Surveyors and setting-out crews want one person to do the work of two. They need a robotic surveying total station that finds a prism on a pole, follows it while the user walks, and sends angles and distances by radio. It must also work by eye, with a telescope, hand controls, a removable touch-screen controller and a way to centre it over a ground mark.

It lives on tripods in rain and frost, is carried by its handle, and is worked with gloves on. It is a premium product: dealers sell it on accuracy and look after it for years, so they must reach batteries, boards and adjustments with hand tools. Users keep the tripods, prism carriers and height rods they own.

We build optical instruments. New tooling must pay back at this volume, and final adjustment is done by hand on one collimator bench.

| Item | Target or limit |
|---|---|
| Volume | 2,500 a year |
| Mass, ready to work | 8 kg at most |
| Width; height with antenna | 230 mm; 450 mm at most |
| Both axes | endless, 115 deg/s |
| Telescope | 30 times, 40 mm aperture, focus from 1.5 m |
| Line of sight | free to the zenith with the handle on |
| Distance | 2,000 m to one prism, within 2 mm + 2 ppm |
| Supply | 12 V, 8 W on average, 6.5 h a charge |
| Carrying | jolts of 3 g |
| Environment | IP65, -20 to +50 deg C |
| Eye safety | class 1, IEC 60825-1 |
| Tripod | 5/8 inch, 11 threads an inch |
| Centring seat | three 9 mm studs on a 58 mm circle, round a 28 mm spigot |
| Tilting axis | 196 mm above the seat |
| Height mark | 158 mm under the tilting axis |

**Design reasoning**

## What a second of arc asks for

One second of arc is 0.5 mm at 100 m, so play matters more than strength. The loads are small. Carrying 6.95 kg at 3 g puts 6.95 x 9.81 x 3 = 205 N on the handle. About 5.5 kg turns on the vertical axis and 1.3 kg on the tilting axis, both estimates.

## A telescope that can turn right over

Endless tilting means the telescope must pass between two standards and over the base. The axis is fixed at 196 mm above the seat. I put the floor of the gap 100.7 mm under the axis, which leaves 95.3 mm for the base, drive, plummet and tilt sensor.

Thirty times with an 8.8 mm eyepiece needs a focal length of 264 mm. A single objective of that length would stick out far beyond the 100.7 mm. So an f 120 objective works with an f -50 focusing lens, and the telescope's corners swing inside 100 mm. The lens carriage has 8 mm of travel each way. Infinity lies 7.1 before the middle and 1.5 m lies 7.5 behind it.

The handle's legs stand at the front and lean back. The grip starts 22.5 mm behind the vertical axis, so a 40 mm beam to the zenith passes it by 2.5 mm. A handle straight above the axis would block exactly that sight.

## Turning without gears

A worm drive is the usual small answer. But 0.01 mm of backlash on a wheel of 40 mm radius is 52 seconds, or 25 mm at 100 m. So each axis has a ring motor of its own, 1:1, with an ironless winding that does not cog.

The 1.5 mm winding runs with 0.4 mm of air on each side, between a magnet ring and an inner iron ring. Forty poles keep the iron thin: half a pole is 3 mm of arc, and its flux passes through a 1.5 mm outer ring at an estimated 1.55 T. Twenty poles would double that and saturate it.

Each motor gives 0.08 N m rated and 0.2 peak. In azimuth, 5.5 kg at an 80 mm radius of gyration is 0.035 kg m2. So 115 deg/s, or 2 rad/s, takes 2 x 0.035 / 0.2 = 0.35 s. In elevation two brass weights balance the telescope to about 0.01 N m, and two seals drag 0.006, well under the rated torque. The motor's reaction reaches the tribrach through its clamp: 200 N x 0.15 x 30 mm = 0.9 N m of grip against 0.2.

A glass code disc on each rotor gives the angle. One micron off centre at its 25.5 mm reading radius is 8 seconds, so two opposed sensors read it and cancel that error.

## Bearings that stay tight from -20 to +50

One micron of play over a 31 mm bearing span is 6.7 seconds. The vertical axis therefore has two preloaded 25 mm angular contact bearings, back to back. Spacers put their centres 16.5 mm apart, and the contact angle makes that 31. Set side by side they would bear only 21.5 apart.

Aluminium would let go of them: 37 mm x 12 ppm x 30 K is 0.013 mm, more than the 0.01 mm of grip. So they sit in a sleeve of stainless 430, screwed under the aluminium housing. I estimate that the 200 N preload stays between 70 and 340 N.

On the tilting axis, the drive's 6804 bearing is 0.016 tight in aluminium and keeps 0.004 at +50. It locates the telescope both ways. The other slides in a stainless cap against a wave spring, so heat cannot jam the pair.

## Light out, light back

A pulsed laser suits 2,000 m to one prism. Its light and the tracker's leave through a glass bar behind the objective; a cube sends the returns up to the receiver and down to the tracker chip.

The tracker needs no scanning mirror. Its lamp floods a cone of 5 x (1/73.5 - 1/120) rad = 1.5 degrees, 1.3 m wide at 50 m. A walker takes 0.4 s to cross from the middle to the edge, which is 80 camera frames. Each optical module is aimed by three screws, which then hold it together with lacquer. One collimator bench has about 1,800 h a year, or 1,800 / 2,500 = 0.7 h for each instrument, and the adjusting must be timed against that.

## What is cast, turned and moulded

Milling the frame from solid would start with a block of 132 x 128 x 231 mm, or 10.5 kg of aluminium. At 2,500 a year a die should pay, so frame, telescope body, handle legs and tribrach plates are die-cast in A380. They carry draft, and about 0.6 mm of stock on most milled seats. The frame needs a slide for each standard and one for the floor.

Drive housings and hubs are turned in 6061, the spindle and trunnions in hardened 420 with ground seats. Covers are 2 mm ASA mouldings. Flat retainers are laser-cut, and foam gaskets are cut on a steel-rule die. Motor windings and magnets, bearings, slip rings, lenses, laser modules, battery and controller screen are bought.

## One handle, two screws

Each leg takes 102 N, 82 mm behind the face it is screwed to. The M6 screw sits 14.4 mm above the line where the foot starts to bear, past its rounded edge, so it sees 102 x 82 / 14.4 = 581 N, or 29 MPa. Even soft A2-50 stainless yields only at 210, which leaves room for tightening.

## Keeping water out and leads untwisted

Side covers, front panel and dock squeeze 2.5 mm foam to 1.6, and solid bosses or spigots stop the squeeze. Under the drive, a skirt stands in a groove without touching; the space behind it may get wet and drains. A lip seal closes the instrument above it.

Slip rings carry supply and data across both axes. The azimuth ring is open in the middle, because the plummet looks down through the 11 mm spindle bore past the two socket leads. Each drive's lead is plugged first and stands in a groove, so the frame passes over the lower one, and neither plug is threaded through a hole.

## Building and mending it

The azimuth axis is built up from the base flange, ending with the tilt sensor, which is levelled in the open. Then the frame goes on. The telescope is finished on the bench and held between the standards. Its trunnions go in from outside, since their 44 mm flanges pass the 50 mm bores. The tilt bearings and drive, boards, dock, covers, handle and tribrach follow. Taking off a side cover reaches the main or the servo board, and its leads have slack for that. The battery has its own door.

## Against the brief

- **Size and mass:** met, at 6.95 kg, 205 mm wide and 407 mm high, or 416 with the footscrews run right out; the limits are 8, 230 and 450.
- **Endless axes and 115 deg/s:** met. Both axes have slip rings, and 2 rad/s takes 0.2 N m / 0.5 A x 2 = 0.8 V of the motor's 12.
- **Telescope:** 264 / 8.8 = 30 times, focus from 1.5 m and the 40 mm aperture are met. The objective is 40 mm clear, but at a 16 mm cube, 69 mm behind it, the beam would still be 40 x (1 - 69/120) = 17 mm across, and only about 37.6 mm would get through. So the cube is 18 mm, where the beam is 40 x (1 - 68/120) = 17.3, and the bores of barrel and wall ahead of it are 19.5, where the beam is 19.3 at most. The barrel's screws stand to the left and right of the cube, since their heads are 1.6 mm high and the cube leaves 1 mm. Its 2 mm more of glass put the focus 2 x (1 - 1/1.51) = 0.7 mm further back, so both chips lie that much deeper in their modules, and the focusing lens sits 0.9 further back in its cell.
- **Zenith:** met by 2.5 mm, but the eyepiece then ends 6 mm above the base, so the steepest sights are taken by camera or tracker and not by eye. For about 35 degrees beyond it the grip shades the beam, and the user must turn the instrument round.
- **Interfaces:** met, with a 5/8-11 thread, three 9 mm studs on a 58 mm circle, a 28 mm spigot and the axis at 196 mm. The height mark is a ledge on each side guard, 158 mm lower.
- **Service with hand tools:** met for the battery, the main and servo boards, the crosshair and the optical modules; missed for the tilt sensor and the lower angle board, which lie under the frame. Potted modules could not be changed by hand, so aiming screws and lacquer hold them, and that hold is to be tested at 3 g. The angle board is a ring round the spindle and comes off only upward: will the buyer accept, before the frame's die is ordered, that dealers lift off the frame for it and for the tilt sensor?
- **Supply:** 12 V is met. The pack gives 11.1 x 5 / 8 = 6.9 h at 8 W. The 8 W draw and the run time in frost are to be tested. Only 7% is spare, and lithium-ion loses more at -20, so 6.5 h is missed there without a larger pack.
- **Carrying at 3 g:** met at the handle screws; the legs' bending is to be worked out, and the whole instrument is to be tested.
- **Distance, IP65, the temperature range and laser class:** to be tested, once the echo at 2,000 m and both lasers' class 1 limits are worked out.
- **Tooling payback at 2,500 a year:** not costed; it must be before the dies are ordered.
- **Working alone:** finding, following and radio are to be tested. The controller lifts off, but the model gives it no battery or radio, so it is dead off its dock: missed until both are added.
- **Gloves:** the controller's small keys stand only 10 mm apart, centre to centre; try them gloved, and spread them if two go down at once.

Four weak spots stay open. The sliding tilt bearing has 0.01 mm of play; gravity seats it, but over 82 mm that play is worth 25 seconds, so angle accuracy must be proved on the bench, or a radial spring must take up the play. There is no brake, so the axes swing freely when the power is off; they need a catch for carrying. Relevelling the tilt sensor means lifting off the frame. And the receiver's and focus motor's plugs are alike; only their short leads keep them apart, so one must get a different plug.

design.py (build123d, millimetres) builds the pieces and their assembly, and ends with product, the parts list, where each made piece names the folder of its shop programs. Its other words: bodies: what moves as one, the first standing still; joins: how the copies of a body hold; joints: a tree, each at 0 in the pose drawn; holds_by: the pair that keeps a setting, or hand, or load; flexible: thin and springy; stops: copies that meet at the end of a range; couples: gears, screws, belts and cables; followers: pushed along until they touch; springs: their two ends; cables: drawn only; order: each copy with the way it comes from, and how far; show: about six seconds of the product at work; set: formed after fitting; pushed: stays until it is moved on; yearly: how many are made in a year; spec: the ratings, loads, sizes and flows of such a product; drives: what moves each axis; tools: tool points with their payload. Part 1 of 5:

FILE: design.py
"""Robotic total station on its tribrach, with the controller on its dock. The objective looks along -y, the knobs are on -x."""
import math
from collections import namedtuple
from functools import cache

from build123d import *


# ---------------------------------------------------------------- main sizes
SEAT_Z = 42  # the tribrach's seat above the floor
AXIS_Z = SEAT_Z + 196  # tilting axis
NOTCH_Z = AXIS_Z - 158  # lower height mark
BASE_TURN = 21
DRAFT = 1.0
WALL = 2.0  # mouldings
SEAM = 0.3  # between two covers
GASKET_T, GASKET_GAP = 1.0, 0.8  # free and squeezed
FOAM_T, FOAM_GAP = 2.5, 1.6  # the soft gaskets of covers, panel and dock, free and squeezed: they press with 0.1 N a mm, and bow the long edges 0.2 at most
BOSS_SEAL, BOSS_SEAL_SEAT = (3.5, 1), (5.8, 0.8)  # an O-ring in the foot of each cover screw's boss
STOCK, LEAD_IN = 0.6, 0.6  # left on castings for machining; the chamfer of their bores
PITCH = {1.6: 0.35, 2: 0.4, 2.5: 0.45, 3: 0.5, 4: 0.7, 5: 0.8, 6: 1.0}
CLEAR = {1.6: 1.8, 2: 2.4, 2.5: 2.9, 3: 3.4, 4: 4.5, 5: 5.5, 6: 6.6}
X, Y, Z = Vector(1, 0, 0), Vector(0, 1, 0), Vector(0, 0, 1)
ON_FLOOR = (Align.CENTER, Align.CENTER, Align.MIN)


# ---------------------------------------------------------------- shapes that many pieces share
def outline(corners, inset=0.0, least=0.3):
    """A closed wire through corners (u, v, radius), counter-clockwise. inset moves all sides inward, or each side by its own amount."""
    count = len(corners)
    insets = inset if isinstance(inset, (list, tuple)) else [inset] * count
    points = [Vector(c[0], c[1]) for c in corners]
    ways = [(points[(k + 1) % count] - points[k]).normalized() for k in range(count)]
    bends = []
    for k, corner in enumerate(corners):
        a, b, before, after = ways[k - 1], ways[k], insets[k - 1], insets[k]
        sine = a.cross(b).Z
        point = points[k] + ((b * before - a * after) / sine if abs(sine) > 1e-6 else Z.cross(a) * after)
        radius = max(corner[2] - math.copysign(1, sine) * (before + after) / 2, min(least, corner[2])) if len(corner) > 2 and corner[2] else 0
        half = abs(math.atan2(sine, a.dot(b))) / 2
        reach = radius * math.tan(half)
        crest = point + (b - a).normalized() * (radius / math.cos(half) - radius) if radius else None
        bends.append((point - a * reach, crest, point + b * reach))
    edges = []
    for k, (start, crest, end) in enumerate(bends):
        if crest is not None:
            edges.append(Edge.make_three_point_arc(start, crest, end))
        edges.append(Edge.make_line(end, bends[(k + 1) % count][0]))
    return Wire(edges)


def lofted(corners, levels, plane=Plane.XY, ruled=True, least=0.3):
    """A solid through one outline at several levels (height above the plane, inset)."""
    wires = [plane.offset(height) * outline(corners, inset, least) for height, inset in levels]
    if not ruled:
        return Solid.make_loft(wires)
    sides = [Face(Wire.make_polygon([a @ 0, a @ 1, b @ 1, b @ 0])) if a.geom_type == GeomType.LINE else Face.make_surface_from_curves(a, b)
             for low, high in zip(wires, wires[1:]) for a, b in zip(low.edges(), high.edges())]
    return Solid(Shell([Face(wires[0]), *sides, Face(wires[-1])]))


def lean(length, angle=DRAFT):
    return abs(length) * math.tan(math.radians(angle))


def drafted(corners, start, end, plane=Plane.XY, inset=0.0, angle=DRAFT):
    """A prism that narrows from start to end by the draft angle."""
    return lofted(corners, [(start, inset), (end, inset + math.copysign(lean(end - start, angle), angle))], plane)


def prism(corners, start, end, plane=Plane.XY, inset=0.0):
    return Solid.extrude(Face(plane.offset(start) * outline(corners, inset)), plane.z_dir * (end - start))


def oblong(u0, u1, v0, v1, radius=0.0):
    return [(u0, v0, radius), (u1, v0, radius), (u1, v1, radius), (u0, v1, radius)]


def centred(width, height, radius=0.0, at=(0, 0)):
    return oblong(at[0] - width / 2, at[0] + width / 2, at[1] - height / 2, at[1] + height / 2, radius)


def both_sides(half):
    """An outline from its right half, which runs from the bottom to the top."""
    return [*half, *((-c[0], *c[1:]) for c in reversed(half) if c[0])]


def peg(at, along, d, length, angle=DRAFT):
    """A boss or core pin, d across at its root; without an angle, a plain cylinder."""
    plane = Plane(at, z_dir=along)
    return Solid.make_cone(d / 2, d / 2 - math.copysign(lean(length, angle), angle), length, plane) if angle else Solid.make_cylinder(d / 2, length, plane)


def polar(radius, angle):
    return radius * math.cos(math.radians(angle)), radius * math.sin(math.radians(angle))


def around(radius, count, first=0):
    return [polar(radius, first + 360 * k / count) for k in range(count)]


def corners_of(u, v):
    return [(-u, -v), (u, -v), (u, v), (-u, v)]


def chamfered(profile):
    """A turned section (radius, z, chamfer) with its chamfers drawn out."""
    points = []
    for k, corner in enumerate(profile):
        here = Vector(corner[:2])
        if len(corner) > 2:
            points += [here + (Vector(other[:2]) - here).normalized() * corner[2] for other in (profile[k - 1], profile[(k + 1) % len(profile)])]
        else:
            points.append(here)
    return [(p.X, p.Y) for p in points]


def section(profile):
    """The face of a turned section, to revolve about z."""
    return Face(Wire.make_polygon([(r, 0, z) for r, z in chamfered(profile)]))


def ring_section(bore, outside, z0, z1, edge=0.3):
    return [(r, z, edge) if r and edge else (r, z) for r, z in ((bore / 2, z0), (outside / 2, z0), (outside / 2, z1), (bore / 2, z1))]


Drilled = namedtuple("Drilled", "at along d depth thread thread_depth pitch sink reamed", defaults=(0, 0, 0, 0, False))


def tapped(at, along, size, depth, through=False, pitch=0):
    """A thread of that depth, in a hole that is drilled three pitches deeper."""
    lead = pitch or PITCH[size]
    return Drilled(Vector(at), Vector(along), round((size - lead) * 20) / 20, depth + (3 * lead if not through else 2 * lead + 0.5), size, depth + (2 * lead if through else 0), lead)


def drilled(at, along, d, depth, sink=0, reamed=False):
    return Drilled(Vector(at), Vector(along), d, depth, sink=sink, reamed=reamed)


def bores(holes):
    """What drill, tap and countersink take away: depth is that of the full diameter, the point lies beyond it."""
    solids = []
    for hole in holes:
        r, mouth = hole.d / 2, (hole.thread or hole.d) / 2
        rim = [(hole.sink / 2, -0.2), (hole.sink / 2, 0), (mouth, hole.sink / 2 - mouth)] if hole.sink else [(mouth, -0.2)]
        thread = [(mouth, hole.thread_depth), (r, hole.thread_depth)] if hole.thread else []
        profile = [(0, -0.2), *rim, *thread, (r, hole.depth), (0, hole.depth + r / math.tan(math.radians(59)))]
        solids.append(Plane(hole.at, z_dir=hole.along) * Solid.revolve(section(profile), 360, Axis.Z))
    return solids


def slot(x0, x1, y0, y1, cutter):
    """The outline that an end mill of that diameter clears."""
    return oblong(x0, x1, y0, y1, cutter / 2 - 0.01)


def lead_in(at, along, d):
    """The chamfer at the mouth of a bore."""
    return peg(Vector(at) - Vector(along) * 0.1, along, d + 2 * LEAD_IN + 0.2, LEAD_IN + 0.3, 45)


def softened(solid, radius, way):
    """Rounds the edge that runs round the faces which look that way."""
    edges = [edge for face in solid.faces() if face.normal_at().dot(way) > 0.8 for edge in face.edges()]
    return solid.fillet(radius, [edge for edge in edges if sum(edge.is_same(other) for other in edges) == 1])


def handed(shape, side):
    """A shape that is drawn on the battery side (+x), for that side (1) or the knob side (-1)."""
    return shape if side > 0 else shape.mirror(Plane.YZ)


def facing(at, along, across=None):
    """A place whose z points along the given way."""
    return Plane(at, x_dir=across, z_dir=along).location


# ---------------------------------------------------------------- tribrach (drawn with the connector side toward -y)
FOOT_R = 60
FEET = around(FOOT_R, 3, 90)
PLATE_TOP, PLATE_LIP, PLATE_WALL = 11, 13.5, 3
PLATE_PLAN = [c for a in (-30, 90, 210) for c in ((*polar(70.4, a - 6), 1), (*polar(70.4, a + 6), 1), (*polar(66.5, a + 60), 125))]
TRIPOD_THREAD, TRIPOD_PITCH = 15.875, 25.4 / 11  # 5/8-11 UNC, as on every surveying tripod
INSERT_D, INSERT_PITCH = 22, 1.0
SPRING_Z, SPRING_T, SPRING_SET = 11.2, 0.8, 0.4  # each ball lifts its arm of the spring plate by the set, and is held down with 16 N
BALL_D, NECK_D, NECK_SLOT = 8, 5, 5.5  # each footscrew ends in a ball, and three radial V-grooves leave the balls no play
BALL_Z = SPRING_Z + SPRING_SET - math.sqrt(BALL_D ** 2 - NECK_SLOT ** 2) / 2
# Each groove is cut in a hardened seat, and the ball is hardened too: 26 N on a flank is 1580 MPa, and they yield from 2300. The balls turn the seats radial while their glue cures
GROOVE_APEX, FOOT_SEAT_Z, FOOT_SEAT_D, FOOT_SEAT_SHANK, FOOT_BOSS_Z = BALL_Z - BALL_D / math.sqrt(2), (0.5, 5.5, 7.5), 13, 10, 1.5
GROOVE_ROOT_D, GROOVE_ROOT_Z = 1.5, GROOVE_APEX - 0.1  # a round root, so that the quench starts no crack
KEEPER_Z, KEEPER_T, KEEPER_SEAT = SPRING_Z + SPRING_SET + SPRING_T + 0.2, 2, 6.5  # a keeper stops the ball when it has lifted 0.2
KEEPER = [(69.7, -7.2, 1), (69.7, 7.2, 1), (56.5, 24, 1), (50.5, 20, 1.5), (50.5, -20, 1.5), (56.5, -24, 1)]
KEEPER_SCREWS, CORNERS = [(55, -18), (55, 18)], [Rot(0, 0, a) for a in (90, 210, 330)]
FOOTSCREW_D, FOOTSCREW_PITCH, FOOTSCREW_TOP, WHEEL_SEAT = 8, 0.75, 46, (8.4, 25)
WHEEL_D, WHEEL_Z, WHEEL_H = 36.5, 16.5, 9
BUSH_D, BUSH_Z, BUSH_TOP = 14, 26.5, 62
UPPER_Z, UPPER_TOP, DISH_D, DISH_UNDER = 33, 55, 82, 38.5
UPPER_PLAN = [(0, -52, 150), (58, -41.5, 9), (65.5, -27, 9), (50, -14, 8), (54, 20, 44), (36, 38, 8), (37.5, 57, 9), (-3, 74, 10), (-12, 64, 7), (-14, 50, 8), (-51, 31, 39), (-50, -14, 8), (-65.5, -27, 9), (-58, -41.5, 9)]
UPPER_ROOM = [(0, -49.1, 147), (47.5, -40.5, 1.7), (38.7, -29.5, 9), (47.4, -17.5, 3), (47.4, -11, 3), (51.1, 18.9, 41), (33.1, 37, 10), (34.5, 55.2, 6), (9.5, 65.7, 1.7), (12.3, 54.5, 7), (0, 47.3, 8), (-10.3, 55.3, 1.5),
              (-11.4, 48.2, 2), (-48.2, 29.3, 36), (-47.2, -17.5, 3), (-38.7, -29.5, 9), (-47.5, -40.5, 1.7)]
LEVEL_AT, LEVEL_D, LEVEL_Z, LEVEL_FLOOR = polar(57, 66), 17, 45, 3
LEVEL_RING, LEVEL_GAP, LEVEL_SCREWS = (13, 1.5), 1.2, around(4.5, 3, 36)  # three screws draw the level down on an O-ring, and set it
STUD_D, STUD_NECK, STUDS = 9, 5, around(29, 3, 90)
# The flange's spigot centres the instrument, the first stud clocks it in a radial slot, and the other two stand 0.28 clear all round
SPIGOT_D, SPIGOT_Z, STUD_HOLE = 28, 37.5, STUD_D + 0.5
STUD_SLOT = (-STUD_D / 2, STUD_D / 2, STUDS[0][1] - 5, STUDS[0][1] + 5, 8)
DISH_FLOOR, SEAT_PAD, SEAT_FACED = SEAT_Z - 0.4, oblong(23, 38.5, -7, 7, 2), (46, 80)  # the instrument stands on three milled pads
LOCK_ANGLE, LOCK_THROW, LOCK_PIN_D, LOCK_SHAFT_D, LOCK_Z = 150, 2, 3.8, 8, 33.3
LOCK_RING_Z, LOCK_RING_T, LOCK_HUB_D, KEYHOLE_R = 34, 3, 42, STUD_NECK / 2 + 0.3
LOCK_RING_BORE, KEYHOLE_WIDE_D = LOCK_HUB_D, STUD_D + 1  # the hub's draft gives the ring its play; the studs' heads leave through the keyholes' wide ends
LOCK_LIFT, LOCK_SPRING = 0.4, (43, 48)  # the studs' cones lift the ring off its retainer against a wave spring, which then clamps them with 200 N
LOCK_HUB_Z, LOCK_RETAINER_T = LOCK_RING_Z - LOCK_LIFT, 1.5
LOCK_FORK_R, LOCK_FORK, LOCK_FORK_T, LOCK_SLOT = 37.1, (13, 15, 2), 4, LOCK_PIN_D + 0.5
LOCK_PAST = 8  # at both ends of its turn the eccentric stops under a lug of the dish, this far past dead centre
LOCK_PIN_AT, LOCK_TURN = polar(LOCK_THROW, LOCK_PAST), 180 + 2 * LOCK_PAST
LOCK_STOP_Z, LOCK_SLOT_AT = LOCK_Z + LOCK_PIN_AT[1] + LOCK_PIN_D / 2, LOCK_PIN_AT[0] + (LOCK_PIN_D - LOCK_SLOT) / 2
LOCK_BOSS_R, LOCK_BOSS_Z, LOCK_SWING = (47, 52.8), UPPER_Z - 6, 5
LOCK_SCREWS = around(18, 3, 30)
SIGHT_NOTCH_ANGLE = 30


def base_plate_room(wall=PLATE_WALL):
    return drafted(PLATE_PLAN, -1, PLATE_TOP - wall, inset=wall, angle=3)


def seat_pockets(more=0.0):
    """For each seat's head, and a cored hole that is drilled out for its shank."""
    return [pocket for x, y in FEET for pocket in (peg((x, y, FOOT_SEAT_Z[1] - more), Z, FOOT_SEAT_D + 0.5 + 2 * more, 9, -2), peg((x, y, FOOT_BOSS_Z), Z, FOOT_SEAT_SHANK - 1.2 + 2 * more, 5, -2))]


@cache
def base_plate_casting():
    with BuildPart() as plate:
        add(drafted(PLATE_PLAN, 0, PLATE_LIP, angle=1.5))
        add([peg((0, 0, PLATE_TOP), Z, 127, 4, -10), drafted(PLATE_PLAN, PLATE_TOP, PLATE_LIP + 1, inset=3, angle=-5)], mode=Mode.SUBTRACT)
        add([corner * drafted(KEEPER, KEEPER_Z, PLATE_LIP + 1, inset=-1, angle=-10) for corner in CORNERS], mode=Mode.SUBTRACT)
        add(base_plate_room(), mode=Mode.SUBTRACT)
        add(peg((0, 0, SPRING_Z), -Z, 32, SPRING_Z - 2.5, 3))
        add([peg((x, y, PLATE_TOP - 1), -Z, 19, PLATE_TOP - 1 - FOOT_BOSS_Z, 12) for x, y in FEET])
        add([corner * drafted(oblong(14, 53.5, -1.5, 1.5), PLATE_TOP - 1, 2, angle=2) for corner in CORNERS])
        for x, y in KEEPER_SCREWS:
            add([corner * boss for corner in CORNERS for boss in (peg((x, y, KEEPER_Z), -Z, 5.8, 2, -3), peg((x, y, PLATE_TOP - 1), -Z, 8, PLATE_TOP - 1 - KEEPER_SEAT, 3))])
            add([corner * peg((x, y, KEEPER_SEAT), -Z, 5, 7, -3) for corner in CORNERS], mode=Mode.SUBTRACT)
        add(seat_pockets(), mode=Mode.SUBTRACT)
        add(peg((0, 0, 0), Z, INSERT_D + 0.3, 14, -2), mode=Mode.SUBTRACT)
        notch = Plane.YZ.rotated((0, 0, SIGHT_NOTCH_ANGLE))
        add(lofted(oblong(-9, 9, 9.2, 16, 1), [(46, [3, 3, 0, 3]), (58, 0)], notch), mode=Mode.SUBTRACT)
    return plate.part


PLATE_HOLES = [*(drilled((corner * Pos(x, y, KEEPER_Z)).position, -Z, CLEAR[2.5], KEEPER_Z - KEEPER_SEAT + 0.3) for corner in CORNERS for x, y in KEEPER_SCREWS),
               *(drilled((x, y, FOOT_SEAT_Z[1]), -Z, FOOT_SEAT_SHANK + 0.1, FOOT_SEAT_Z[1]) for x, y in FEET)]
KEEPER_HOLES = [tapped((x, y, 0), Z, 2.5, KEEPER_T, through=True) for x, y in KEEPER_SCREWS]


def make_base_plate():
    with BuildPart() as plate:
        add(base_plate_casting())
        add(bores(PLATE_HOLES), mode=Mode.SUBTRACT)
    return plate.part


@cache
def keeper_blank():
    with BuildPart() as keeper:
        with BuildSketch():
            add(Face(outline(KEEPER)))
            with Locations((FOOT_R, 0)):
                Circle(WHEEL_SEAT[0] / 2 + 0.3, mode=Mode.SUBTRACT)
        extrude(amount=KEEPER_T)
    return keeper.part


def make_foot_keeper():
    with BuildPart() as keeper:
        add(keeper_blank())
        add(bores(KEEPER_HOLES), mode=Mode.SUBTRACT)
    return keeper.part


INSERT = [(TRIPOD_THREAD / 2, 0.3, 0.4), (13.9, 0.3, 0.3), (13.9, 2.5), (INSERT_D / 2, 2.5), (INSERT_D / 2, 16, 0.6), (TRIPOD_THREAD / 2, 16, 0.4)]
DISC_RECESS_Z = 15
CLAMP_DISC = [(INSERT_D / 2, SPRING_Z + SPRING_T, 0.3), (31, SPRING_Z + SPRING_T, 0.3), (31, 14.6), (20.5, 16), (17, 16), (16, DISC_RECESS_Z), (INSERT_D / 2, DISC_RECESS_Z, 0.3)]


def spanner_holes(radius, z, way, depth):
    """Two holes for a pin spanner."""
    return [drilled((x, y, z), way, 1.6, depth) for x, y in around(radius, 2)]


INSERT_HOLES, CLAMP_DISC_HOLES = spanner_holes(11.5, 0.3, Z, 1.5), spanner_holes(18.8, 16, -Z, 2.5)


def turned(profile, holes=()):
    """A piece that is turned to a section and then drilled."""
    with BuildPart() as piece:
        revolve(section(profile), Axis.Z)
        if holes:
            add(bores(holes), mode=Mode.SUBTRACT)
    return piece.part


def make_tripod_insert():
    return turned(INSERT, INSERT_HOLES)


def make_clamp_disc():
    return turned(CLAMP_DISC, CLAMP_DISC_HOLES)


FOOT_SEAT = [(0, FOOT_SEAT_Z[0]), (FOOT_SEAT_SHANK / 2, FOOT_SEAT_Z[0], 0.4), (FOOT_SEAT_SHANK / 2, FOOT_SEAT_Z[1]), (FOOT_SEAT_D / 2, FOOT_SEAT_Z[1]), (FOOT_SEAT_D / 2, FOOT_SEAT_Z[2], 0.3), (0, FOOT_SEAT_Z[2])]


def make_foot_seat():
    """Its V-groove of 90 degrees runs along x."""
    with BuildPart() as seat:
        add(turned(FOOT_SEAT))
        add(prism([(0, GROOVE_APEX), (BALL_D, GROOVE_APEX + BALL_D), (-BALL_D, GROOVE_APEX + BALL_D)], -FOOT_SEAT_D, FOOT_SEAT_D, Plane.YZ), mode=Mode.SUBTRACT)
        with BuildSketch(Plane.YZ):
            with Locations((0, GROOVE_ROOT_Z)):
                SlotOverall(BALL_D, GROOVE_ROOT_D, rotation=90, align=(Align.MIN, Align.CENTER))
        extrude(amount=FOOT_SEAT_D, both=True, mode=Mode.SUBTRACT)
    return seat.part


def make_spring_plate():
    with BuildPart() as plate:
        with BuildSketch():
            add(Face(outline([c for a in (-30, 90, 210) for c in ((*polar(66, a - 7), 1.5), (*polar(66, a + 7), 1.5))])))
            Circle(INSERT_D / 2 + 0.25, mode=Mode.SUBTRACT)
            with PolarLocations(FOOT_R + 5, 3, 90):
                SlotCenterToCenter(10, NECK_SLOT, mode=Mode.SUBTRACT)
        extrude(amount=SPRING_T)
    return plate.part


NECK_Z = BALL_Z + math.sqrt(BALL_D ** 2 - NECK_D ** 2) / 2
FOOTSCREW = [(0, NECK_Z), (NECK_D / 2, NECK_Z), (NECK_D / 2, WHEEL_Z), (WHEEL_SEAT[0] / 2, WHEEL_Z), (WHEEL_SEAT[0] / 2, WHEEL_SEAT[1] - 0.4),
             (FOOTSCREW_D / 2, WHEEL_SEAT[1]), (FOOTSCREW_D / 2, FOOTSCREW_TOP, 0.6), (0, FOOTSCREW_TOP)]  # the wheel's seat is knurled
BUSH_GROOVE = (17.2, 28.3, 28.8)
BUSH = [(0, BUSH_Z), (9, BUSH_Z, 0.4), (9, BUSH_GROOVE[1]), *((BUSH_GROOVE[0] / 2, z) for z in BUSH_GROOVE[1:]), (9, BUSH_GROOVE[2]), (9, UPPER_Z), (BUSH_D / 2 + 0.02, UPPER_Z), (BUSH_D / 2 + 0.02, BUSH_TOP, 1), (0, BUSH_TOP)]
BUSH_THREAD = tapped((0, 0, BUSH_Z), Z, FOOTSCREW_D, 25, pitch=FOOTSCREW_PITCH)


def make_footscrew():
    with BuildPart() as footscrew:
        revolve(section(FOOTSCREW), Axis.Z)
        with Locations((0, 0, BALL_Z)):
            Sphere(BALL_D / 2)
    return footscrew.part


def make_footscrew_bush():
    return turned(BUSH, [BUSH_THREAD])


def make_footscrew_wheel():
    ribs = [60 * group + 7.5 * k for group in range(6) for k in range(-2, 3)]
    with BuildPart() as wheel:
        add(peg((0, 0, 0), Z, WHEEL_D - 2, WHEEL_H))
        fillet(wheel.edges().filter_by(GeomType.CIRCLE).sort_by(Axis.Z)[-1], 1.5)
        add([peg((*polar(WHEEL_D / 2 - 1.05, a), 0), Z, 2.1, WHEEL_H - 1.6) for a in ribs])
        add(peg((0, 0, 0), Z, WHEEL_D - 7.5, WHEEL_H - 2.5, 2), mode=Mode.SUBTRACT)
        add(peg((0, 0, WHEEL_H - 1), -Z, 13.5, WHEEL_H - 1))
        Cylinder(WHEEL_SEAT[0] / 2 - 0.03, WHEEL_H, align=ON_FLOOR, mode=Mode.SUBTRACT)
    return wheel.part


def connector_notch(wall=0.0):
    return drafted(oblong(-25.6, 25.6, -70, -28), 45 - wall, UPPER_TOP + 1, inset=-wall, angle=-3)


@cache
def upper_plate_casting():
    with BuildPart() as room:
        add(drafted(UPPER_ROOM, UPPER_Z - 1, UPPER_TOP - 3, angle=1.5))
        keep = [peg((0, 0, UPPER_TOP), -Z, DISH_D + 6.4, UPPER_TOP - DISH_UNDER, 2), peg((0, 0, SEAT_Z), -Z, LOCK_HUB_D, SEAT_Z - LOCK_HUB_Z, 2), connector_notch(3)]
        keep += [drafted(oblong(LOCK_BOSS_R[0] - 0.15, 58, -8.6, 8.6, 1), UPPER_TOP, UPPER_Z - 2).rotate(Axis.Z, LOCK_ANGLE)]
        keep += [drafted(oblong(39, 43.4, -5, 5, 1), DISH_UNDER + 1, LOCK_STOP_Z, angle=3).rotate(Axis.Z, LOCK_ANGLE)]
        keep += [peg((*LEVEL_AT, UPPER_TOP), -Z, LEVEL_D + 5.4, UPPER_TOP - LEVEL_Z + LEVEL_FLOOR, 2)]
        keep += [drafted(rib, UPPER_TOP, LEVEL_Z - 2.5, angle=2) for rib in (oblong(7, 15, 52, 59), oblong(29, 35.5, 44, 50), [(20.5, 37.8), (23.5, 44), (16.5, 47), (13.5, 40.8)])]
        add(keep, mode=Mode.SUBTRACT)
    with BuildPart() as plate:
        add(drafted(UPPER_PLAN, UPPER_Z, UPPER_TOP))
        fillet(plate.edges().group_by(Axis.Z)[-1], 1.2)
        add(room.part, mode=Mode.SUBTRACT)
        add(lofted(oblong(LOCK_BOSS_R[0] + 0.3, LOCK_BOSS_R[1], -8, 8, 1), [(LOCK_BOSS_Z, 0.1), (UPPER_Z, 0), (UPPER_Z + 13, 0.25)]).rotate(Axis.Z, LOCK_ANGLE))
        add([peg((0, 0, DISH_FLOOR), Z, DISH_D, 14, -3), connector_notch(), peg((*LEVEL_AT, LEVEL_Z), Z, LEVEL_D + 0.4, 10, -2)], mode=Mode.SUBTRACT)
        add([corner * drafted(SEAT_PAD, DISH_FLOOR, SEAT_Z + STOCK, angle=10) for corner in CORNERS])
        add(peg((0, 0, UPPER_Z), Z, SPIGOT_D - 3 * STOCK, 12, -2), mode=Mode.SUBTRACT)
        add([peg((x, y, UPPER_Z - 1), Z, BUSH_D - 1.3, UPPER_TOP - UPPER_Z + 2, -1.2) for x, y in FEET], mode=Mode.SUBTRACT)
        add(peg((*polar(46, SIGHT_NOTCH_ANGLE), UPPER_Z - 5), (*polar(1, SIGHT_NOTCH_ANGLE), 0), 22, 12, 0), mode=Mode.SUBTRACT)
    return plate.part


UPPER_HOLES = [*(drilled((x, y, UPPER_TOP), -Z, BUSH_D, UPPER_TOP - UPPER_Z + 1, reamed=True) for x, y in FEET),
               *(drilled((x, y, SEAT_Z), -Z, STUD_HOLE, 4.5) for x, y in STUDS[1:]),
               *(tapped((x, y, LOCK_HUB_Z), Z, 2.5, DISH_FLOOR - LOCK_HUB_Z, through=True) for x, y in LOCK_SCREWS),
               *(drilled((LEVEL_AT[0] + x, LEVEL_AT[1] + y, LEVEL_Z), -Z, CLEAR[2], LEVEL_FLOOR + 0.3) for x, y in LEVEL_SCREWS),
               drilled((*polar(LOCK_BOSS_R[1], LOCK_ANGLE), LOCK_Z), (*polar(-1, LOCK_ANGLE), 0), LOCK_SHAFT_D, 7.5, reamed=True)]


def make_upper_plate():
    with BuildPart() as plate:
        add(upper_plate_casting())
        add(peg((0, 0, SEAT_Z), Z, SEAT_FACED[1], 1, 0), mode=Mode.SUBTRACT)
        add([peg((0, 0, UPPER_Z), Z, SPIGOT_D, 12, 0), lead_in((0, 0, DISH_FLOOR), -Z, SPIGOT_D), prism(slot(*STUD_SLOT), DISH_UNDER - 0.5, SEAT_Z + 1)], mode=Mode.SUBTRACT)
        add(bores(UPPER_HOLES), mode=Mode.SUBTRACT)
    return plate.part


def make_lock_ring():
    """Three keyholes wedge the studs down by their heads."""
    with BuildPart() as ring:
        with BuildSketch():
            Circle(38)
            Circle(LOCK_RING_BORE / 2, mode=Mode.SUBTRACT)
            with Locations(*STUDS):
                Circle(KEYHOLE_R, mode=Mode.SUBTRACT)
            with Locations(*(Rot(0, 0, LOCK_SWING) * Pos(x, y) for x, y in STUDS)):
                Circle(KEYHOLE_WIDE_D / 2, mode=Mode.SUBTRACT)
        extrude(amount=LOCK_RING_T)
    return ring.part


def make_lock_fork():
    """Takes the eccentric.."""
    with BuildPart() as fork:
        with BuildSketch():
            RectangleRounded(*LOCK_FORK)
            with Locations((8, 0)):
                SlotOverall(15, LOCK_SLOT, mode=Mode.SUBTRACT)
        extrude(amount=LOCK_FORK_T)
    return fork.part


def make_lock_retainer():
    with BuildPart() as retainer:
        with BuildSketch():
            Circle(23.5)
            Circle(14.5, mode=Mode.SUBTRACT)
            with Locations(*LOCK_SCREWS):
                Circle(CLEAR[2.5] / 2, mode=Mode.SUBTRACT)
        extrude(amount=LOCK_RETAINER_T)
    return retainer.part


# the lock shaft lies along its z, which is the radius of the tribrach
LOCK_CLIP_R, LOCK_KNOB_R, LOCK_KNOB_H = LOCK_BOSS_R[0] - 0.95, LOCK_BOSS_R[1] + 0.6, 9
LOCK_SHAFT_END, LOCK_SHAFT_START, LOCK_PIN_END, LOCK_R = 58, 44.3, 40, LOCK_SHAFT_D / 2 - 0.025  # the end is knurled for the knob
LOCK_GROOVE = (LOCK_CLIP_R, LOCK_CLIP_R + 0.95)
LOCK_SHAFT = [(0, LOCK_SHAFT_START), (LOCK_R, LOCK_SHAFT_START), (LOCK_R, LOCK_GROOVE[0]), (3.5, LOCK_GROOVE[0]), (3.5, LOCK_GROOVE[1]), (LOCK_R, LOCK_GROOVE[1]), (LOCK_R, LOCK_SHAFT_END, 0.5), (0, LOCK_SHAFT_END)]
LOCK_SHAFT_HOLES = [tapped((0, 0, LOCK_SHAFT_END), -Z, 2.5, 5.5)]


def make_lock_shaft():
    with BuildPart() as shaft:
        revolve(section(LOCK_SHAFT), Axis.Z)
        add(peg((*LOCK_PIN_AT, LOCK_SHAFT_START), -Z, LOCK_PIN_D, LOCK_SHAFT_START - LOCK_PIN_END, 0))
        add(bores(LOCK_SHAFT_HOLES), mode=Mode.SUBTRACT)
    return shaft.part


LOCK_KNOB = centred(25, 12, 3.5)


def make_lock_knob():
    seat = LOCK_SHAFT_END - LOCK_KNOB_R
    with BuildPart() as knob:
        add(lofted(LOCK_KNOB, [(0, 0), (LOCK_KNOB_H - 3, 0.3), (LOCK_KNOB_H, [1.2, 3.5, 1.2, 3.5])]))
        add([drafted(centred(4, 7.5, 1.5, (x, 0)), 0, LOCK_KNOB_H - 3.5) for x in (-8, 8)], mode=Mode.SUBTRACT)
        Cylinder(LOCK_R - 0.02, seat, align=ON_FLOOR, mode=Mode.SUBTRACT)
        Cylinder(CLEAR[2.5] / 2, LOCK_KNOB_H, align=ON_FLOOR, mode=Mode.SUBTRACT)
        add(peg((0, 0, seat + 1.8), Z, 4.9, 4, -2), mode=Mode.SUBTRACT)
    return knob.part


def make_circular_level():
    height = UPPER_TOP - LEVEL_Z - LEVEL_GAP
    with BuildPart() as level:
        Cylinder(LEVEL_D / 2, height, align=ON_FLOOR)
        with Locations((0, 0, height)):
            Cylinder(6, 1.6, mode=Mode.SUBTRACT)
        add([peg((x, y, 0), Z, 2, 5, 0) for x, y in LEVEL_SCREWS], mode=Mode.SUBTRACT)
    return level.part


# ---------------------------------------------------------------- fixed base and azimuth spindle
FLANGE_D, FLANGE_FLOOR, FLANGE_SEAM, FLANGE_TOP = 80, 45, 63.3, 66.4
SPINDLE_D, SPINDLE_BORE, SPINDLE_COLLAR, SPINDLE_Z = 25, 11, 28.5, 44
SPINDLE_SCREWS, SPINDLE_PITCH = around(9.2, 4, 45), 1.0
NOSE_D, NOSE_SCREWS = 20, around(7.75, 4, 45)  # every shaft ends alike, for a rotor or a slip ring
# Two 71805 stand back to back: with their 25 degrees they bear 31 apart. The nut draws their inner rings solid, and the spacers, ground as a pair, set a preload of 200 N
LOW_BEARING_Z, HIGH_BEARING_Z, BEARING_W, BEARING_D = 51, 67.5, 7, 37
BEARING_GRIP, BEARING_NIP = 0.005, 0.2  # the seat is this tight on each side, and this much shorter than the pack
NUT_Z, NUT_H = HIGH_BEARING_Z + BEARING_W, 5
AZIMUTH_Z = 73  # where the drive's z is 0
INLET_Z, INLET_D, LEAD_D = 59.2, 6.5, 1.4  # the socket leads' plugs pass the inlets
LEAD_CHANNEL, LEAD_NOTCH, LEAD_NOTCH_TOP = (-4, 4, -34, 0, 8), (-2, 2, -17, -2, 3), SPINDLE_Z + 3  # the leads are laid in the flange's floor, and the spindle is set over them
# The flange's room, behind the labyrinth, may get wet, and drains at its lowest floor. A lip seal on the spindle's collar and the potted notch shut the instrument off from it, and a membrane lets it breathe there
DRAIN_AT, DRAIN_D, VENT_AT, VENT_HOLE, VENT_D = (0, -18), 3, polar(32, 20), 2, 7.6
LEAD_APART, LEAD_Z = LEAD_D + 0.4, (SPINDLE_Z + LEAD_NOTCH_TOP) / 2
SKIRT_D, SKIRT_TOP, LABYRINTH, RING_GRIP = 73.2, 72, 0.3, 0.045  # skirt and iron rings are shrunk on, this much tight on each side
BLOCK_W, BLOCK_SCREW, BLOCK_SEAT_Y, SOCKET_X, SOCKET_TILT = 50, (21, 57), -46.5, 8.6, 30
BLOCK_SIDE = [(-42.1, 45), (-28, 45), (-28, 67), (-52, 67), (-52.5, 63, 1)]
BLOCK_CHEEK = (1.8, 0.6)  # a rim at each end of the sockets' face: wide, proud
SOCKET_Y, SOCKET_Z = -48.4, 55.9
SOCKET_WAY = Vector(0, *polar(-1, SOCKET_TILT))
FLANGE = [(SPINDLE_BORE / 2, 40, 0.3), (12.3, 40), (12.3, SPIGOT_Z), (SPIGOT_D / 2 - 0.02, SPIGOT_Z, 0.5), (SPIGOT_D / 2 - 0.02, SEAT_Z),
          (FLANGE_D / 2, SEAT_Z, 0.6), (FLANGE_D / 2, FLANGE_SEAM, 0.3), (SKIRT_D / 2 + RING_GRIP, FLANGE_SEAM), (SKIRT_D / 2 + RING_GRIP, FLANGE_TOP, 0.4), (34.5, FLANGE_TOP, 0.3), (34.5, 48), (25.5, 48),
          (25.5, FLANGE_FLOOR), (SPINDLE_COLLAR / 2 + 0.02, FLANGE_FLOOR, 0.3), (SPINDLE_COLLAR / 2 + 0.02, SPINDLE_Z), (SPINDLE_BORE / 2, SPINDLE_Z)]
FLANGE_HOLES = [*(drilled((x, y, 40), Z, CLEAR[3], 5) for x, y in SPINDLE_SCREWS), *(tapped((x, y, SEAT_Z), Z, 4, 6, through=True) for x, y in STUDS),
                *(tapped((side * BLOCK_SCREW[0], -35, BLOCK_SCREW[1]), Y, 2, 8, through=True) for side in (-1, 1)),
                *(drilled((side * SOCKET_X, -FLANGE_D / 2, INLET_Z), Y, INLET_D, 8) for side in (-1, 1)), drilled((*DRAIN_AT, SEAT_Z), Z, DRAIN_D, 2.5)]


def make_base_flange():
    with BuildPart() as flange:
        add(turned(FLANGE, FLANGE_HOLES))
        add(prism(slot(*LEAD_CHANNEL), SPINDLE_Z, 49), mode=Mode.SUBTRACT)
    return flange.part


STUD_R, WEDGE_ANGLE = STUD_D / 2 - 0.03, 30
WEDGE = [(r, LOCK_RING_Z - SEAT_Z + (KEYHOLE_R - r) * math.tan(math.radians(WEDGE_ANGLE))) for r in (STUD_R, STUD_NECK / 2)]  # the lock ring rides up it
STUD = [(0, -11), (STUD_R, -11, 1), *WEDGE, (STUD_NECK / 2, DISH_UNDER - SEAT_Z), (STUD_R, DISH_UNDER - SEAT_Z), (STUD_R, 0), (1.5, 0), (1.5, 1.5), (2, 1.5), (2, 6, 0.5), (0, 6)]
STUD_HOLES = spanner_holes(2.2, -11, Z, 1.5)


def make_stud():
    return turned(STUD, STUD_HOLES)


SPINDLE_TOP = AZIMUTH_Z + 21
SPINDLE_THREAD = (NUT_Z + 0.5, NUT_Z + NUT_H)
SPINDLE = [(SPINDLE_BORE / 2, SPINDLE_Z, 0.3), (SPINDLE_COLLAR / 2, SPINDLE_Z, 0.3), (SPINDLE_COLLAR / 2, LOW_BEARING_Z, 0.3), (SPINDLE_D / 2, LOW_BEARING_Z), (SPINDLE_D / 2, NUT_Z - 1.5), (11.8, NUT_Z - 1.5), (11.8, SPINDLE_THREAD[0]),
           (SPINDLE_D / 2, SPINDLE_THREAD[0]), (SPINDLE_D / 2, SPINDLE_THREAD[1], 0.6), (NOSE_D / 2, SPINDLE_THREAD[1]), (NOSE_D / 2, SPINDLE_TOP, 0.4), (SPINDLE_BORE / 2, SPINDLE_TOP, 0.3)]
SPINDLE_HOLES = [*(tapped((x, y, SPINDLE_Z), Z, 3, 7) for x, y in SPINDLE_SCREWS), *(tapped((x, y, SPINDLE_TOP), -Z, 2, 7) for x, y in NOSE_SCREWS)]
PRELOAD_NUT = [(SPINDLE_D / 2, 0, 0.3), (14.2, 0), (14.2, 0.5), (16.25, 0.5, 0.3), (16.25, NUT_H, 0.3), (SPINDLE_D / 2, NUT_H, 0.3)]
NUT_HOLES = spanner_holes(14.4, NUT_H, -Z, 2.5)
SPACER_H = HIGH_BEARING_Z - LOW_BEARING_Z - BEARING_W
BEARING_SPACER, INNER_SPACER = ring_section(33.5, BEARING_D - 0.1, 0, SPACER_H), ring_section(SPINDLE_D + 0.1, 28.6, 0, SPACER_H)
RETAINER_SCREWS, RETAINER_T, RETAINER_BORE = around(21.7, 3, 30), 1.5, 33.6
SKIRT = ring_section(SKIRT_D, FLANGE_D, FLANGE_SEAM, SKIRT_TOP)  # it stands up into a groove of the housing without touching it


def make_spindle():
    with BuildPart() as spindle:
        add(turned(SPINDLE, SPINDLE_HOLES))
        add(prism(slot(*LEAD_NOTCH), SPINDLE_Z, LEAD_NOTCH_TOP), mode=Mode.SUBTRACT)
    return spindle.part


def make_preload_nut():
    return turned(PRELOAD_NUT, NUT_HOLES)


def make_bearing_spacer():
    return turned(BEARING_SPACER)


def make_inner_spacer():
    return turned(INNER_SPACER)


def retainer_ring(bore, outside, screws):
    with BuildPart() as retainer:
        with BuildSketch():
            Circle(outside / 2)
            Circle(bore / 2, mode=Mode.SUBTRACT)
            with Locations(*screws):
                Circle(CLEAR[2] / 2, mode=Mode.SUBTRACT)
        extrude(amount=RETAINER_T)
    return retainer.part


def make_bearing_retainer():
    return retainer_ring(RETAINER_BORE, HUB_D, RETAINER_SCREWS)


def make_lead_potting():
    """Fills the spindle's notch round both leads."""
    with BuildPart() as potting:
        add(ring(SPINDLE_BORE + 1, SPINDLE_COLLAR, SPINDLE_Z, LEAD_NOTCH_TOP) & prism(slot(*LEAD_NOTCH), SPINDLE_Z, LEAD_NOTCH_TOP))
        add([peg((side * LEAD_APART / 2, 0, LEAD_Z), -Y, LEAD_D, SPINDLE_COLLAR, 0) for side in (-1, 1)], mode=Mode.SUBTRACT)
    return potting.part


def make_skirt():
    return turned(SKIRT)


def block_body(wall=0.0, proud=0.0):
    side = prism(BLOCK_SIDE, -30, 30, Plane.YZ, [-2, -2, -2, 1.5 * wall - proud, 1.5 * wall - proud])
    return side & lofted(oblong(-BLOCK_W / 2, BLOCK_W / 2, 45.3, 66.7, 2), [(27, wall), (57, wall + lean(30))], Plane.XZ)

@cache
def connector_block_moulding():
    with BuildPart() as block:
        add(block_body())
        add(block_body(proud=BLOCK_CHEEK[1]) - drafted(centred(BLOCK_W - 2 * BLOCK_CHEEK[0], 60, 0, (0, SOCKET_Z)), 27, 60, Plane.XZ, angle=-0.5))
        add(block_body(WALL) - [peg((side * BLOCK_SCREW[0], -28, BLOCK_SCREW[1]), -Y, 6.4, 26, -DRAFT) for side in (-1, 1)], mode=Mode.SUBTRACT)
        Cylinder(FLANGE_D / 2, SKIRT_TOP, align=ON_FLOOR, mode=Mode.SUBTRACT)
        for side in (-1, 1):
            add(peg((side * BLOCK_SCREW[0], BLOCK_SEAT_Y, BLOCK_SCREW[1]), -Y, 4.1, 8, -DRAFT), mode=Mode.SUBTRACT)
            add(peg((side * BLOCK_SCREW[0], BLOCK_SEAT_Y - 0.5, BLOCK_SCREW[1]), Y, 2.4, 22, -0.6), mode=Mode.SUBTRACT)
    return block.part


SOCKET_WALL = 1.5 * WALL
SOCKET_HOLES = [drilled((side * SOCKET_X, SOCKET_Y, SOCKET_Z), -SOCKET_WAY, 9.1, SOCKET_WALL + 0.3) for side in (-1, 1)]


def make_connector_block():
    with BuildPart() as block:
        add(connector_block_moulding())
        add(bores(SOCKET_HOLES), mode=Mode.SUBTRACT)
    return block.part


def make_socket():
    """Six-pin push-pull socket, M9 x 0.5; its flange lies on z = 0."""
    return turned([(0, -5), (4.5, -5), (4.5, 0), (6, 0), (6, 1.5, 0.3), (4.2, 1.5), (4.2, 6.5, 0.3), (3.2, 6.5), (3.2, 2), (0, 2)])


def panel_nut(d, flats):
    with BuildPart() as nut:
        with BuildSketch():
            RegularPolygon(flats / 2, 6, major_radius=False)
            Circle(d / 2, mode=Mode.SUBTRACT)
        extrude(amount=-2)
    return nut.part


CAP_Z, CAP_H, CAP_D, CAP_BRIM, CAP_BORE = 2.5, 8, 10.8, (12.4, 1.4), 8.2
TETHER, TETHER_W, TETHER_T = oblong(0, 10.3, 0, CAP_H, 3.6), 4.4, 0.9


def make_socket_cap():
    """A brim with a pull tab, and the tether's loop down to the socket's neck."""
    with BuildPart() as cap:
        Cylinder(CAP_D / 2, CAP_H, align=ON_FLOOR)
        add([peg((0, 0, CAP_H), -Z, *CAP_BRIM, 0), peg((0, 0, 0), Z, CAP_BRIM[0], TETHER_T, 0), prism(oblong(-8.6, -4, -2, 2, 1.5), CAP_H - CAP_BRIM[1], CAP_H)])
        add(prism(TETHER, -TETHER_W / 2, TETHER_W / 2, Plane.XZ) - prism(TETHER, -TETHER_W, TETHER_W, Plane.XZ, TETHER_T))
        Cylinder(CAP_BORE / 2, CAP_H - 2, align=ON_FLOOR, mode=Mode.SUBTRACT)
    return cap.part


DRIVE_D, DRIVE_BORE, DRIVE_FLOOR, DRIVE_RIM = 90, 81.2, 3, 27
HUB_D, DRIVE_FLANGE_D, LID_SCREW_R = 50, 107, 42.8
LID_TOP, LID_TURN, LID_SCREWS = 30.5, -22, around(LID_SCREW_R, 4, 45)  # the lid carries the plummet, which stands off the front
PCB = 1.6
ANGLE_BOARD_Z, ANGLE_BOARD_D, ANGLE_BOARD_HOLE, ANGLE_SCREWS = 6, 77, 34, around(31, 3, 90)
ANGLE_DOWELS, DOWEL_D, DOWEL_LENGTH = around(31, 2), 2, 8  # they centre the board; the winding is bonded to it in a fixture that takes the same two holes
# Each lamp shines up through a hole in the board and the disc's clear middle; the mirror sends its light down through the code, 0.5 over a line sensor.
# The lamp lies 22 before the code and the pixels 1.1 behind it, so a shadow's edge is 0.012 wide, a fifth of a pixel.
READERS, READER_H, LAMPS, LAMP_HOLE = around(25.5, 2), 1.2, around(20.8, 2), 2.1
ROTOR_D, ROTOR_Z, ROTOR_PLATE, ROTOR_TOP = 80, 8.6, 23.5, 26
OUTER_IRON_BORE, MAGNET_BORE, WINDING, INNER_IRON = 77, 71, (67.2, 70.2), (61.4, 66.4)
SHAFT_END, SLEEVE_Z, SLEEVE_D, HUB_NECK, HUB_UNDER = 21, 7, 23.6, 32, 20.5
DISC_D, DISC_T = 56, 1.5
DISC_Z = ANGLE_BOARD_Z + PCB + READER_H + 0.5 + DISC_T
DRUM_D, DRUM_H, DRUM_SEAT, BRUSH_SCREWS, BRUSH_H = 26, 9.5, 6, [(-6, -20), (6, -20)], 5
BRIDGE_SCREWS = [(-25, 0), (25, 0)]
# The lead is plugged under the board first. It stands in a groove of the cup's wall and in a notch of the lid, so the frame's bore passes over it and no plug is threaded.
PLUG_POCKET, LEAD_GROOVE, POCKET_Z = (-7, 7, -37, -24.5, 6), (-3, 3, -44.1, -31, 6), 1.8
OUTLET_R, OUTLET_D = 42.8, 4
LID_NOTCH = (-OUTLET_D / 2, OUTLET_D / 2, -48, OUTLET_D / 2 - OUTLET_R, 3)
LABYRINTH_GROOVE = (SKIRT_D - 2 * LABYRINTH, FLANGE_D + 2 * LABYRINTH, -4, SKIRT_TOP + 0.4 - AZIMUTH_Z)
FRAME_SCREW_X, RIB_Y = 35.5, 33
DRIVE_SCREWS, PAD_SCREWS = corners_of(FRAME_SCREW_X, RIB_Y), around(31, 4, 45)
PAD_X, PAD_D = 41.5, 72  # the seats in the standards
ELEVATION_X = PAD_X + 2  # where the drive's z is 0
CUP = [(DRIVE_D / 2 - 0.02, DRIVE_RIM, 0.5), (DRIVE_BORE / 2, DRIVE_RIM, 0.3), (DRIVE_BORE / 2, DRIVE_FLOOR)]
CUP_HOLES = [*(tapped((x, y, DRIVE_RIM), -Z, 2, 6) for x, y in around(LID_SCREW_R, 4, 45 + LID_TURN)), *(drilled((x, y, DRIVE_FLOOR), -Z, DOWEL_D, 5.8, reamed=True) for x, y in ANGLE_DOWELS)]
HUB_END, BEARING_SEAT_R, BEARING_TOP = LOW_BEARING_Z + BEARING_NIP - AZIMUTH_Z, BEARING_D / 2 - BEARING_GRIP, NUT_Z - AZIMUTH_Z
# The 71805 sit in a steel sleeve, which keeps their fit and preload from -20 to 50 C. Its pilot has play in the aluminium housing, and its flange is screwed under it
HOUSING_UNDER, SLEEVE_PILOT, SLEEVE_FLANGE_D, SLEEVE_FLANGE_T, SLEEVE_SCREWS = -6, 44, 60, 4, around(27, 4, 45)
BEARING_SLEEVE = [(BEARING_SEAT_R, HUB_END, 0.3), (HUB_D / 2, HUB_END, 0.3), (HUB_D / 2, HOUSING_UNDER - SLEEVE_FLANGE_T), (SLEEVE_FLANGE_D / 2, HOUSING_UNDER - SLEEVE_FLANGE_T, 0.3), (SLEEVE_FLANGE_D / 2, HOUSING_UNDER, 0.3),
                  (SLEEVE_PILOT / 2 - 0.02, HOUSING_UNDER), (SLEEVE_PILOT / 2 - 0.02, DRIVE_FLOOR, 0.5), (17, DRIVE_FLOOR, 0.3), (17, BEARING_TOP), (BEARING_SEAT_R, BEARING_TOP)]
BEARING_SLEEVE_HOLES = [*(tapped((x, y, HUB_END), Z, 2, 5.5) for x, y in RETAINER_SCREWS), *(tapped((x, y, HOUSING_UNDER), -Z, 3, SLEEVE_FLANGE_T, through=True) for x, y in SLEEVE_SCREWS)]
AZIMUTH_HOUSING = [(SLEEVE_PILOT / 2, HOUSING_UNDER, 0.5), (36, HOUSING_UNDER, 0.4), (36, -4), (DRIVE_FLANGE_D / 2, -4, 0.3), (DRIVE_FLANGE_D / 2, -1.5, 0.3), (DRIVE_D / 2 - 0.02, -1.5), *CUP, (SLEEVE_PILOT / 2, DRIVE_FLOOR, 0.3)]
AZIMUTH_HOLES = [*CUP_HOLES, *(tapped((x, y, DRIVE_FLOOR), -Z, 2, 4.5) for x, y in ANGLE_SCREWS), *(drilled((x, y, DRIVE_FLOOR), -Z, CLEAR[3], 9.5, sink=6.8) for x, y in SLEEVE_SCREWS),
                 *(drilled((x, y, -4), Z, CLEAR[3], 3, sink=6.8) for x, y in DRIVE_SCREWS), drilled((*VENT_AT, DRIVE_FLOOR), -Z, VENT_HOLE, 9.5)]
# The 6804 in the drive locates the tilting axis both ways: its outer ring is nipped between a shoulder and a retainer, and is 0.016 tight, which leaves 0.004 at 50 C.
# The other one slides in the cap with 0.01 of play, which stays so from -20 to 50 C, because the cap is of steel.
TILT_BEARING_D, TILT_GRIP, TILT_PLAY, DRIVE_SEAL_D, TILT_BEARING_TOP = 32, 0.008, 0.005, 29.5, 1
TILT_RETAINER_D, TILT_RETAINER_SCREWS, TILT_RETAINER_Z = 47, around(20.5, 3, 90), TILT_BEARING_TOP - BEARING_NIP
ELEVATION_HOUSING = [(DRIVE_SEAL_D / 2, -8.2, 0.3), (HUB_D / 2 - 0.02, -8.2, 0.5), (HUB_D / 2 - 0.02, -2), (DRIVE_D / 2 - 0.02, -2, 0.5), *CUP, (TILT_RETAINER_D / 2 + 0.2, DRIVE_FLOOR, 0.3), (TILT_RETAINER_D / 2 + 0.2, TILT_RETAINER_Z),
                     (TILT_BEARING_D / 2 - TILT_GRIP, TILT_RETAINER_Z, 0.3), (TILT_BEARING_D / 2 - TILT_GRIP, TILT_BEARING_TOP - BEARING_W), (DRIVE_SEAL_D / 2, TILT_BEARING_TOP - BEARING_W)]
ELEVATION_HOLES = [*CUP_HOLES, *(tapped((x, y, DRIVE_FLOOR), -Z, 2, 5, through=True) for x, y in ANGLE_SCREWS), *(drilled((x, y, DRIVE_FLOOR), -Z, CLEAR[3], 5.5, sink=6.8) for x, y in PAD_SCREWS),
                   *(tapped((x, y, TILT_RETAINER_Z), -Z, 2, 5.5) for x, y in TILT_RETAINER_SCREWS)]
CAP_FLANGE, CAP_TOP = 5, 11
BEARING_CAP = [(TILT_BEARING_D / 2 + TILT_PLAY, -6.2, 0.3), (HUB_D / 2 - 0.02, -6.2, 0.5), (HUB_D / 2 - 0.02, 0), (PAD_D / 2, 0, 0.3), (PAD_D / 2, CAP_FLANGE, 0.3), (HUB_D / 2, CAP_FLANGE), (HUB_D / 2, CAP_TOP, 0.3), (14, CAP_TOP, 0.3), (14, 4),
               (TILT_BEARING_D / 2 + TILT_PLAY, 4)]
BEARING_CAP_HOLES = [*(drilled((x, y, CAP_FLANGE), -Z, CLEAR[3], 5.5, sink=6.8) for x, y in PAD_SCREWS), *(tapped((x, y, CAP_TOP), -Z, 2, 4.5) for x, y in BRUSH_SCREWS)]
LID = [(14, 26.4, 0.3), (DRIVE_BORE / 2 - 0.03, 26.4, 0.3), (DRIVE_BORE / 2 - 0.03, DRIVE_RIM), (DRIVE_D / 2 - 0.1, DRIVE_RIM), (DRIVE_D / 2 - 0.1, LID_TOP, 0.3), (14, LID_TOP, 0.3)]
LID_HOLES = [*(drilled((x, y, LID_TOP), -Z, 2.2, 4.5) for x, y in LID_SCREWS), *(tapped((x, y, LID_TOP), -Z, 2, 4.1, through=True) for x, y in BRUSH_SCREWS),
             *(tapped((x, y, LID_TOP), -Z, 3, 4.1, through=True) for x, y in BRIDGE_SCREWS)]
ROTOR_HUB = [(NOSE_D / 2 + 0.01, SLEEVE_Z, 0.3), (SLEEVE_D / 2, SLEEVE_Z, 0.3), (SLEEVE_D / 2, DISC_Z), (HUB_NECK / 2, DISC_Z, 0.3), (HUB_NECK / 2, HUB_UNDER), (INNER_IRON[0] / 2 + RING_GRIP, HUB_UNDER, 0.4), (INNER_IRON[0] / 2 + RING_GRIP, ROTOR_PLATE),
             (OUTER_IRON_BORE / 2 + RING_GRIP, ROTOR_PLATE, 0.3), (OUTER_IRON_BORE / 2 + RING_GRIP, ROTOR_TOP, 0.3), (SPINDLE_BORE / 2, ROTOR_TOP, 0.3), (SPINDLE_BORE / 2, SHAFT_END), (NOSE_D / 2 + 0.01, SHAFT_END)]
ROTOR_HOLES = [drilled((x, y, ROTOR_TOP), -Z, 2.2, 5.5) for x, y in NOSE_SCREWS]
OUTER_RING = ring_section(OUTER_IRON_BORE, ROTOR_D, ROTOR_Z, ROTOR_TOP)
INNER_RING = ring_section(*INNER_IRON, ROTOR_Z + 2, ROTOR_PLATE)


def drive_housing(profile, holes):
    with BuildPart() as housing:
        add(turned(profile, holes))
        add([prism(slot(*PLUG_POCKET), POCKET_Z, DRIVE_FLOOR + 1), prism(slot(*LEAD_GROOVE), POCKET_Z, DRIVE_RIM + 1)], mode=Mode.SUBTRACT)
    return housing.part


def make_azimuth_housing():
    with BuildPart() as housing:
        add(drive_housing(AZIMUTH_HOUSING, AZIMUTH_HOLES))
        add(ring(*LABYRINTH_GROOVE), mode=Mode.SUBTRACT)
    return housing.part


def make_bearing_sleeve():
    return turned(BEARING_SLEEVE, BEARING_SLEEVE_HOLES)


def make_elevation_housing():
    return drive_housing(ELEVATION_HOUSING, ELEVATION_HOLES)


def make_elevation_retainer():
    return retainer_ring(DRIVE_SEAL_D, TILT_RETAINER_D, TILT_RETAINER_SCREWS)


def make_bearing_cap():
    return turned(BEARING_CAP, BEARING_CAP_HOLES)


def make_drive_lid():
    with BuildPart() as lid:
        add(turned(LID, LID_HOLES))
        add(prism(slot(*LID_NOTCH), DRIVE_RIM - 1, LID_TOP + 1).rotate(Axis.Z, -LID_TURN), mode=Mode.SUBTRACT)
    return lid.part


def make_rotor_hub():
    return turned(ROTOR_HUB, ROTOR_HOLES)


def make_outer_iron_ring():
    return turned(OUTER_RING)


def make_inner_iron_ring():
    return turned(INNER_RING)


def ring(bore, outside, z0, z1, edge=0.0):
    return turned(ring_section(bore, outside, z0, z1, edge))


def make_magnet_ring():
    return ring(MAGNET_BORE, OUTER_IRON_BORE - 0.05, ROTOR_Z + 0.4, ROTOR_PLATE)


def make_winding():
    return ring(*WINDING, ANGLE_BOARD_Z + PCB, ROTOR_PLATE - 1, 0.3)


def make_code_disc():
    return ring(SLEEVE_D + 0.05, DISC_D, DISC_Z - DISC_T, DISC_Z)


def make_encoder_mirror():
    return ring(HUB_NECK + 0.1, 54, HUB_UNDER - 1, HUB_UNDER)


def make_angle_board():
    with BuildPart() as board:
        with BuildSketch():
            Circle(ANGLE_BOARD_D / 2)
            Circle(ANGLE_BOARD_HOLE / 2, mode=Mode.SUBTRACT)
            for spots, d in ((ANGLE_SCREWS, 2.2), (ANGLE_DOWELS, DOWEL_D + 0.05), (LAMPS, LAMP_HOLE)):
                with Locations(*spots):
                    Circle(d / 2, mode=Mode.SUBTRACT)
        extrude(amount=PCB)
    return board.part


def make_slip_ring_drum():
    tracks = [c for z in range(5, 9) for c in ((DRUM_D / 2, z), (DRUM_D / 2 - 0.3, z), (DRUM_D / 2 - 0.3, z + 0.3), (DRUM_D / 2, z + 0.3))]
    return turned([(SPINDLE_BORE / 2, 0), (DRUM_D / 2, 0), *tracks, (DRUM_D / 2, DRUM_H), (10.2, DRUM_H), (10.2, DRUM_SEAT), (SPINDLE_BORE / 2, DRUM_SEAT)], [drilled((x, y, 0), Z, 2.2, DRUM_SEAT) for x, y in NOSE_SCREWS])


def make_brush_block():
    with BuildPart() as block:
        with BuildSketch():
            with Locations((0, -16)):
                RectangleRounded(18, 14, 1)
            Circle(DRUM_D / 2 + 0.1, mode=Mode.SUBTRACT)
            with Locations(*BRUSH_SCREWS):
                Circle(1.1, mode=Mode.SUBTRACT)
        extrude(amount=BRUSH_H)
    return block.part


# trunnions: z is 0 on the telescope's side
TRUNNION_X, TRUNNION_PILOT, TRUNNION_FLANGE, TRUNNION_SCREWS = 31, 16, (44, 3.5), around(17, 4)
BEARING_X, SEAL_W, SHOULDER_D = 37.5, 2, 23.5  # 6804
DRUM_X = 48
TRUNNION_NIP = 0.1  # the drive trunnion ends short of the rotor's floor, so the rotor's screws clamp the inner ring through the distance ring


def lip_seal(shaft, outside):
    """Its lip is drawn 0.15 into the shaft."""
    lip, case = shaft / 2 - 0.15, outside / 2
    heel = (lip + 2 * case) / 3
    knee = (lip + heel) / 2 + 0.4
    return [(heel, 0), (case, 0), (case, SEAL_W), (knee, SEAL_W), (lip, 0.8), (lip, 0.4), (knee + 0.2, 1.4), (heel, 1.4)]


def trunnion_section(end):
    return [(4.5, -3, 0.3), (TRUNNION_PILOT / 2 - 0.01, -3, 0.4), (TRUNNION_PILOT / 2 - 0.01, 0), (TRUNNION_FLANGE[0] / 2, 0, 0.3), (TRUNNION_FLANGE[0] / 2, TRUNNION_FLANGE[1], 0.3), (SHOULDER_D / 2, TRUNNION_FLANGE[1]),
            (SHOULDER_D / 2, BEARING_X - TRUNNION_X, 0.3), (NOSE_D / 2, BEARING_X - TRUNNION_X), (NOSE_D / 2, end, 0.4), (4.5, end, 0.3)]


def trunnion_holes(end):
    return [*(drilled((x, y, TRUNNION_FLANGE[1]), -Z, CLEAR[3], 4, sink=6.8) for x, y in TRUNNION_SCREWS), *(tapped((x, y, end), -Z, 2, 7) for x, y in NOSE_SCREWS)]


DRIVE_TRUNNION_END, RING_TRUNNION_END = ELEVATION_X + SHAFT_END - TRUNNION_NIP - TRUNNION_X, DRUM_X - TRUNNION_X


def make_drive_trunnion():
    return turned(trunnion_section(DRIVE_TRUNNION_END), trunnion_holes(DRIVE_TRUNNION_END))


def make_ring_trunnion():
    return turned(trunnion_section(RING_TRUNNION_END), trunnion_holes(RING_TRUNNION_END))


# ---------------------------------------------------------------- optical plummet and tilt sensor; the plummet points at the azimuth axis
PLUMMET_Z, PLUMMET_D, PLUMMET_SEAT = 118, 12, 76
BRIDGE_Z = AZIMUTH_Z + LID_TOP
BRIDGE_FOOT, BRIDGE_TOP, BRIDGE_POST = 4.5, 21.5, 9
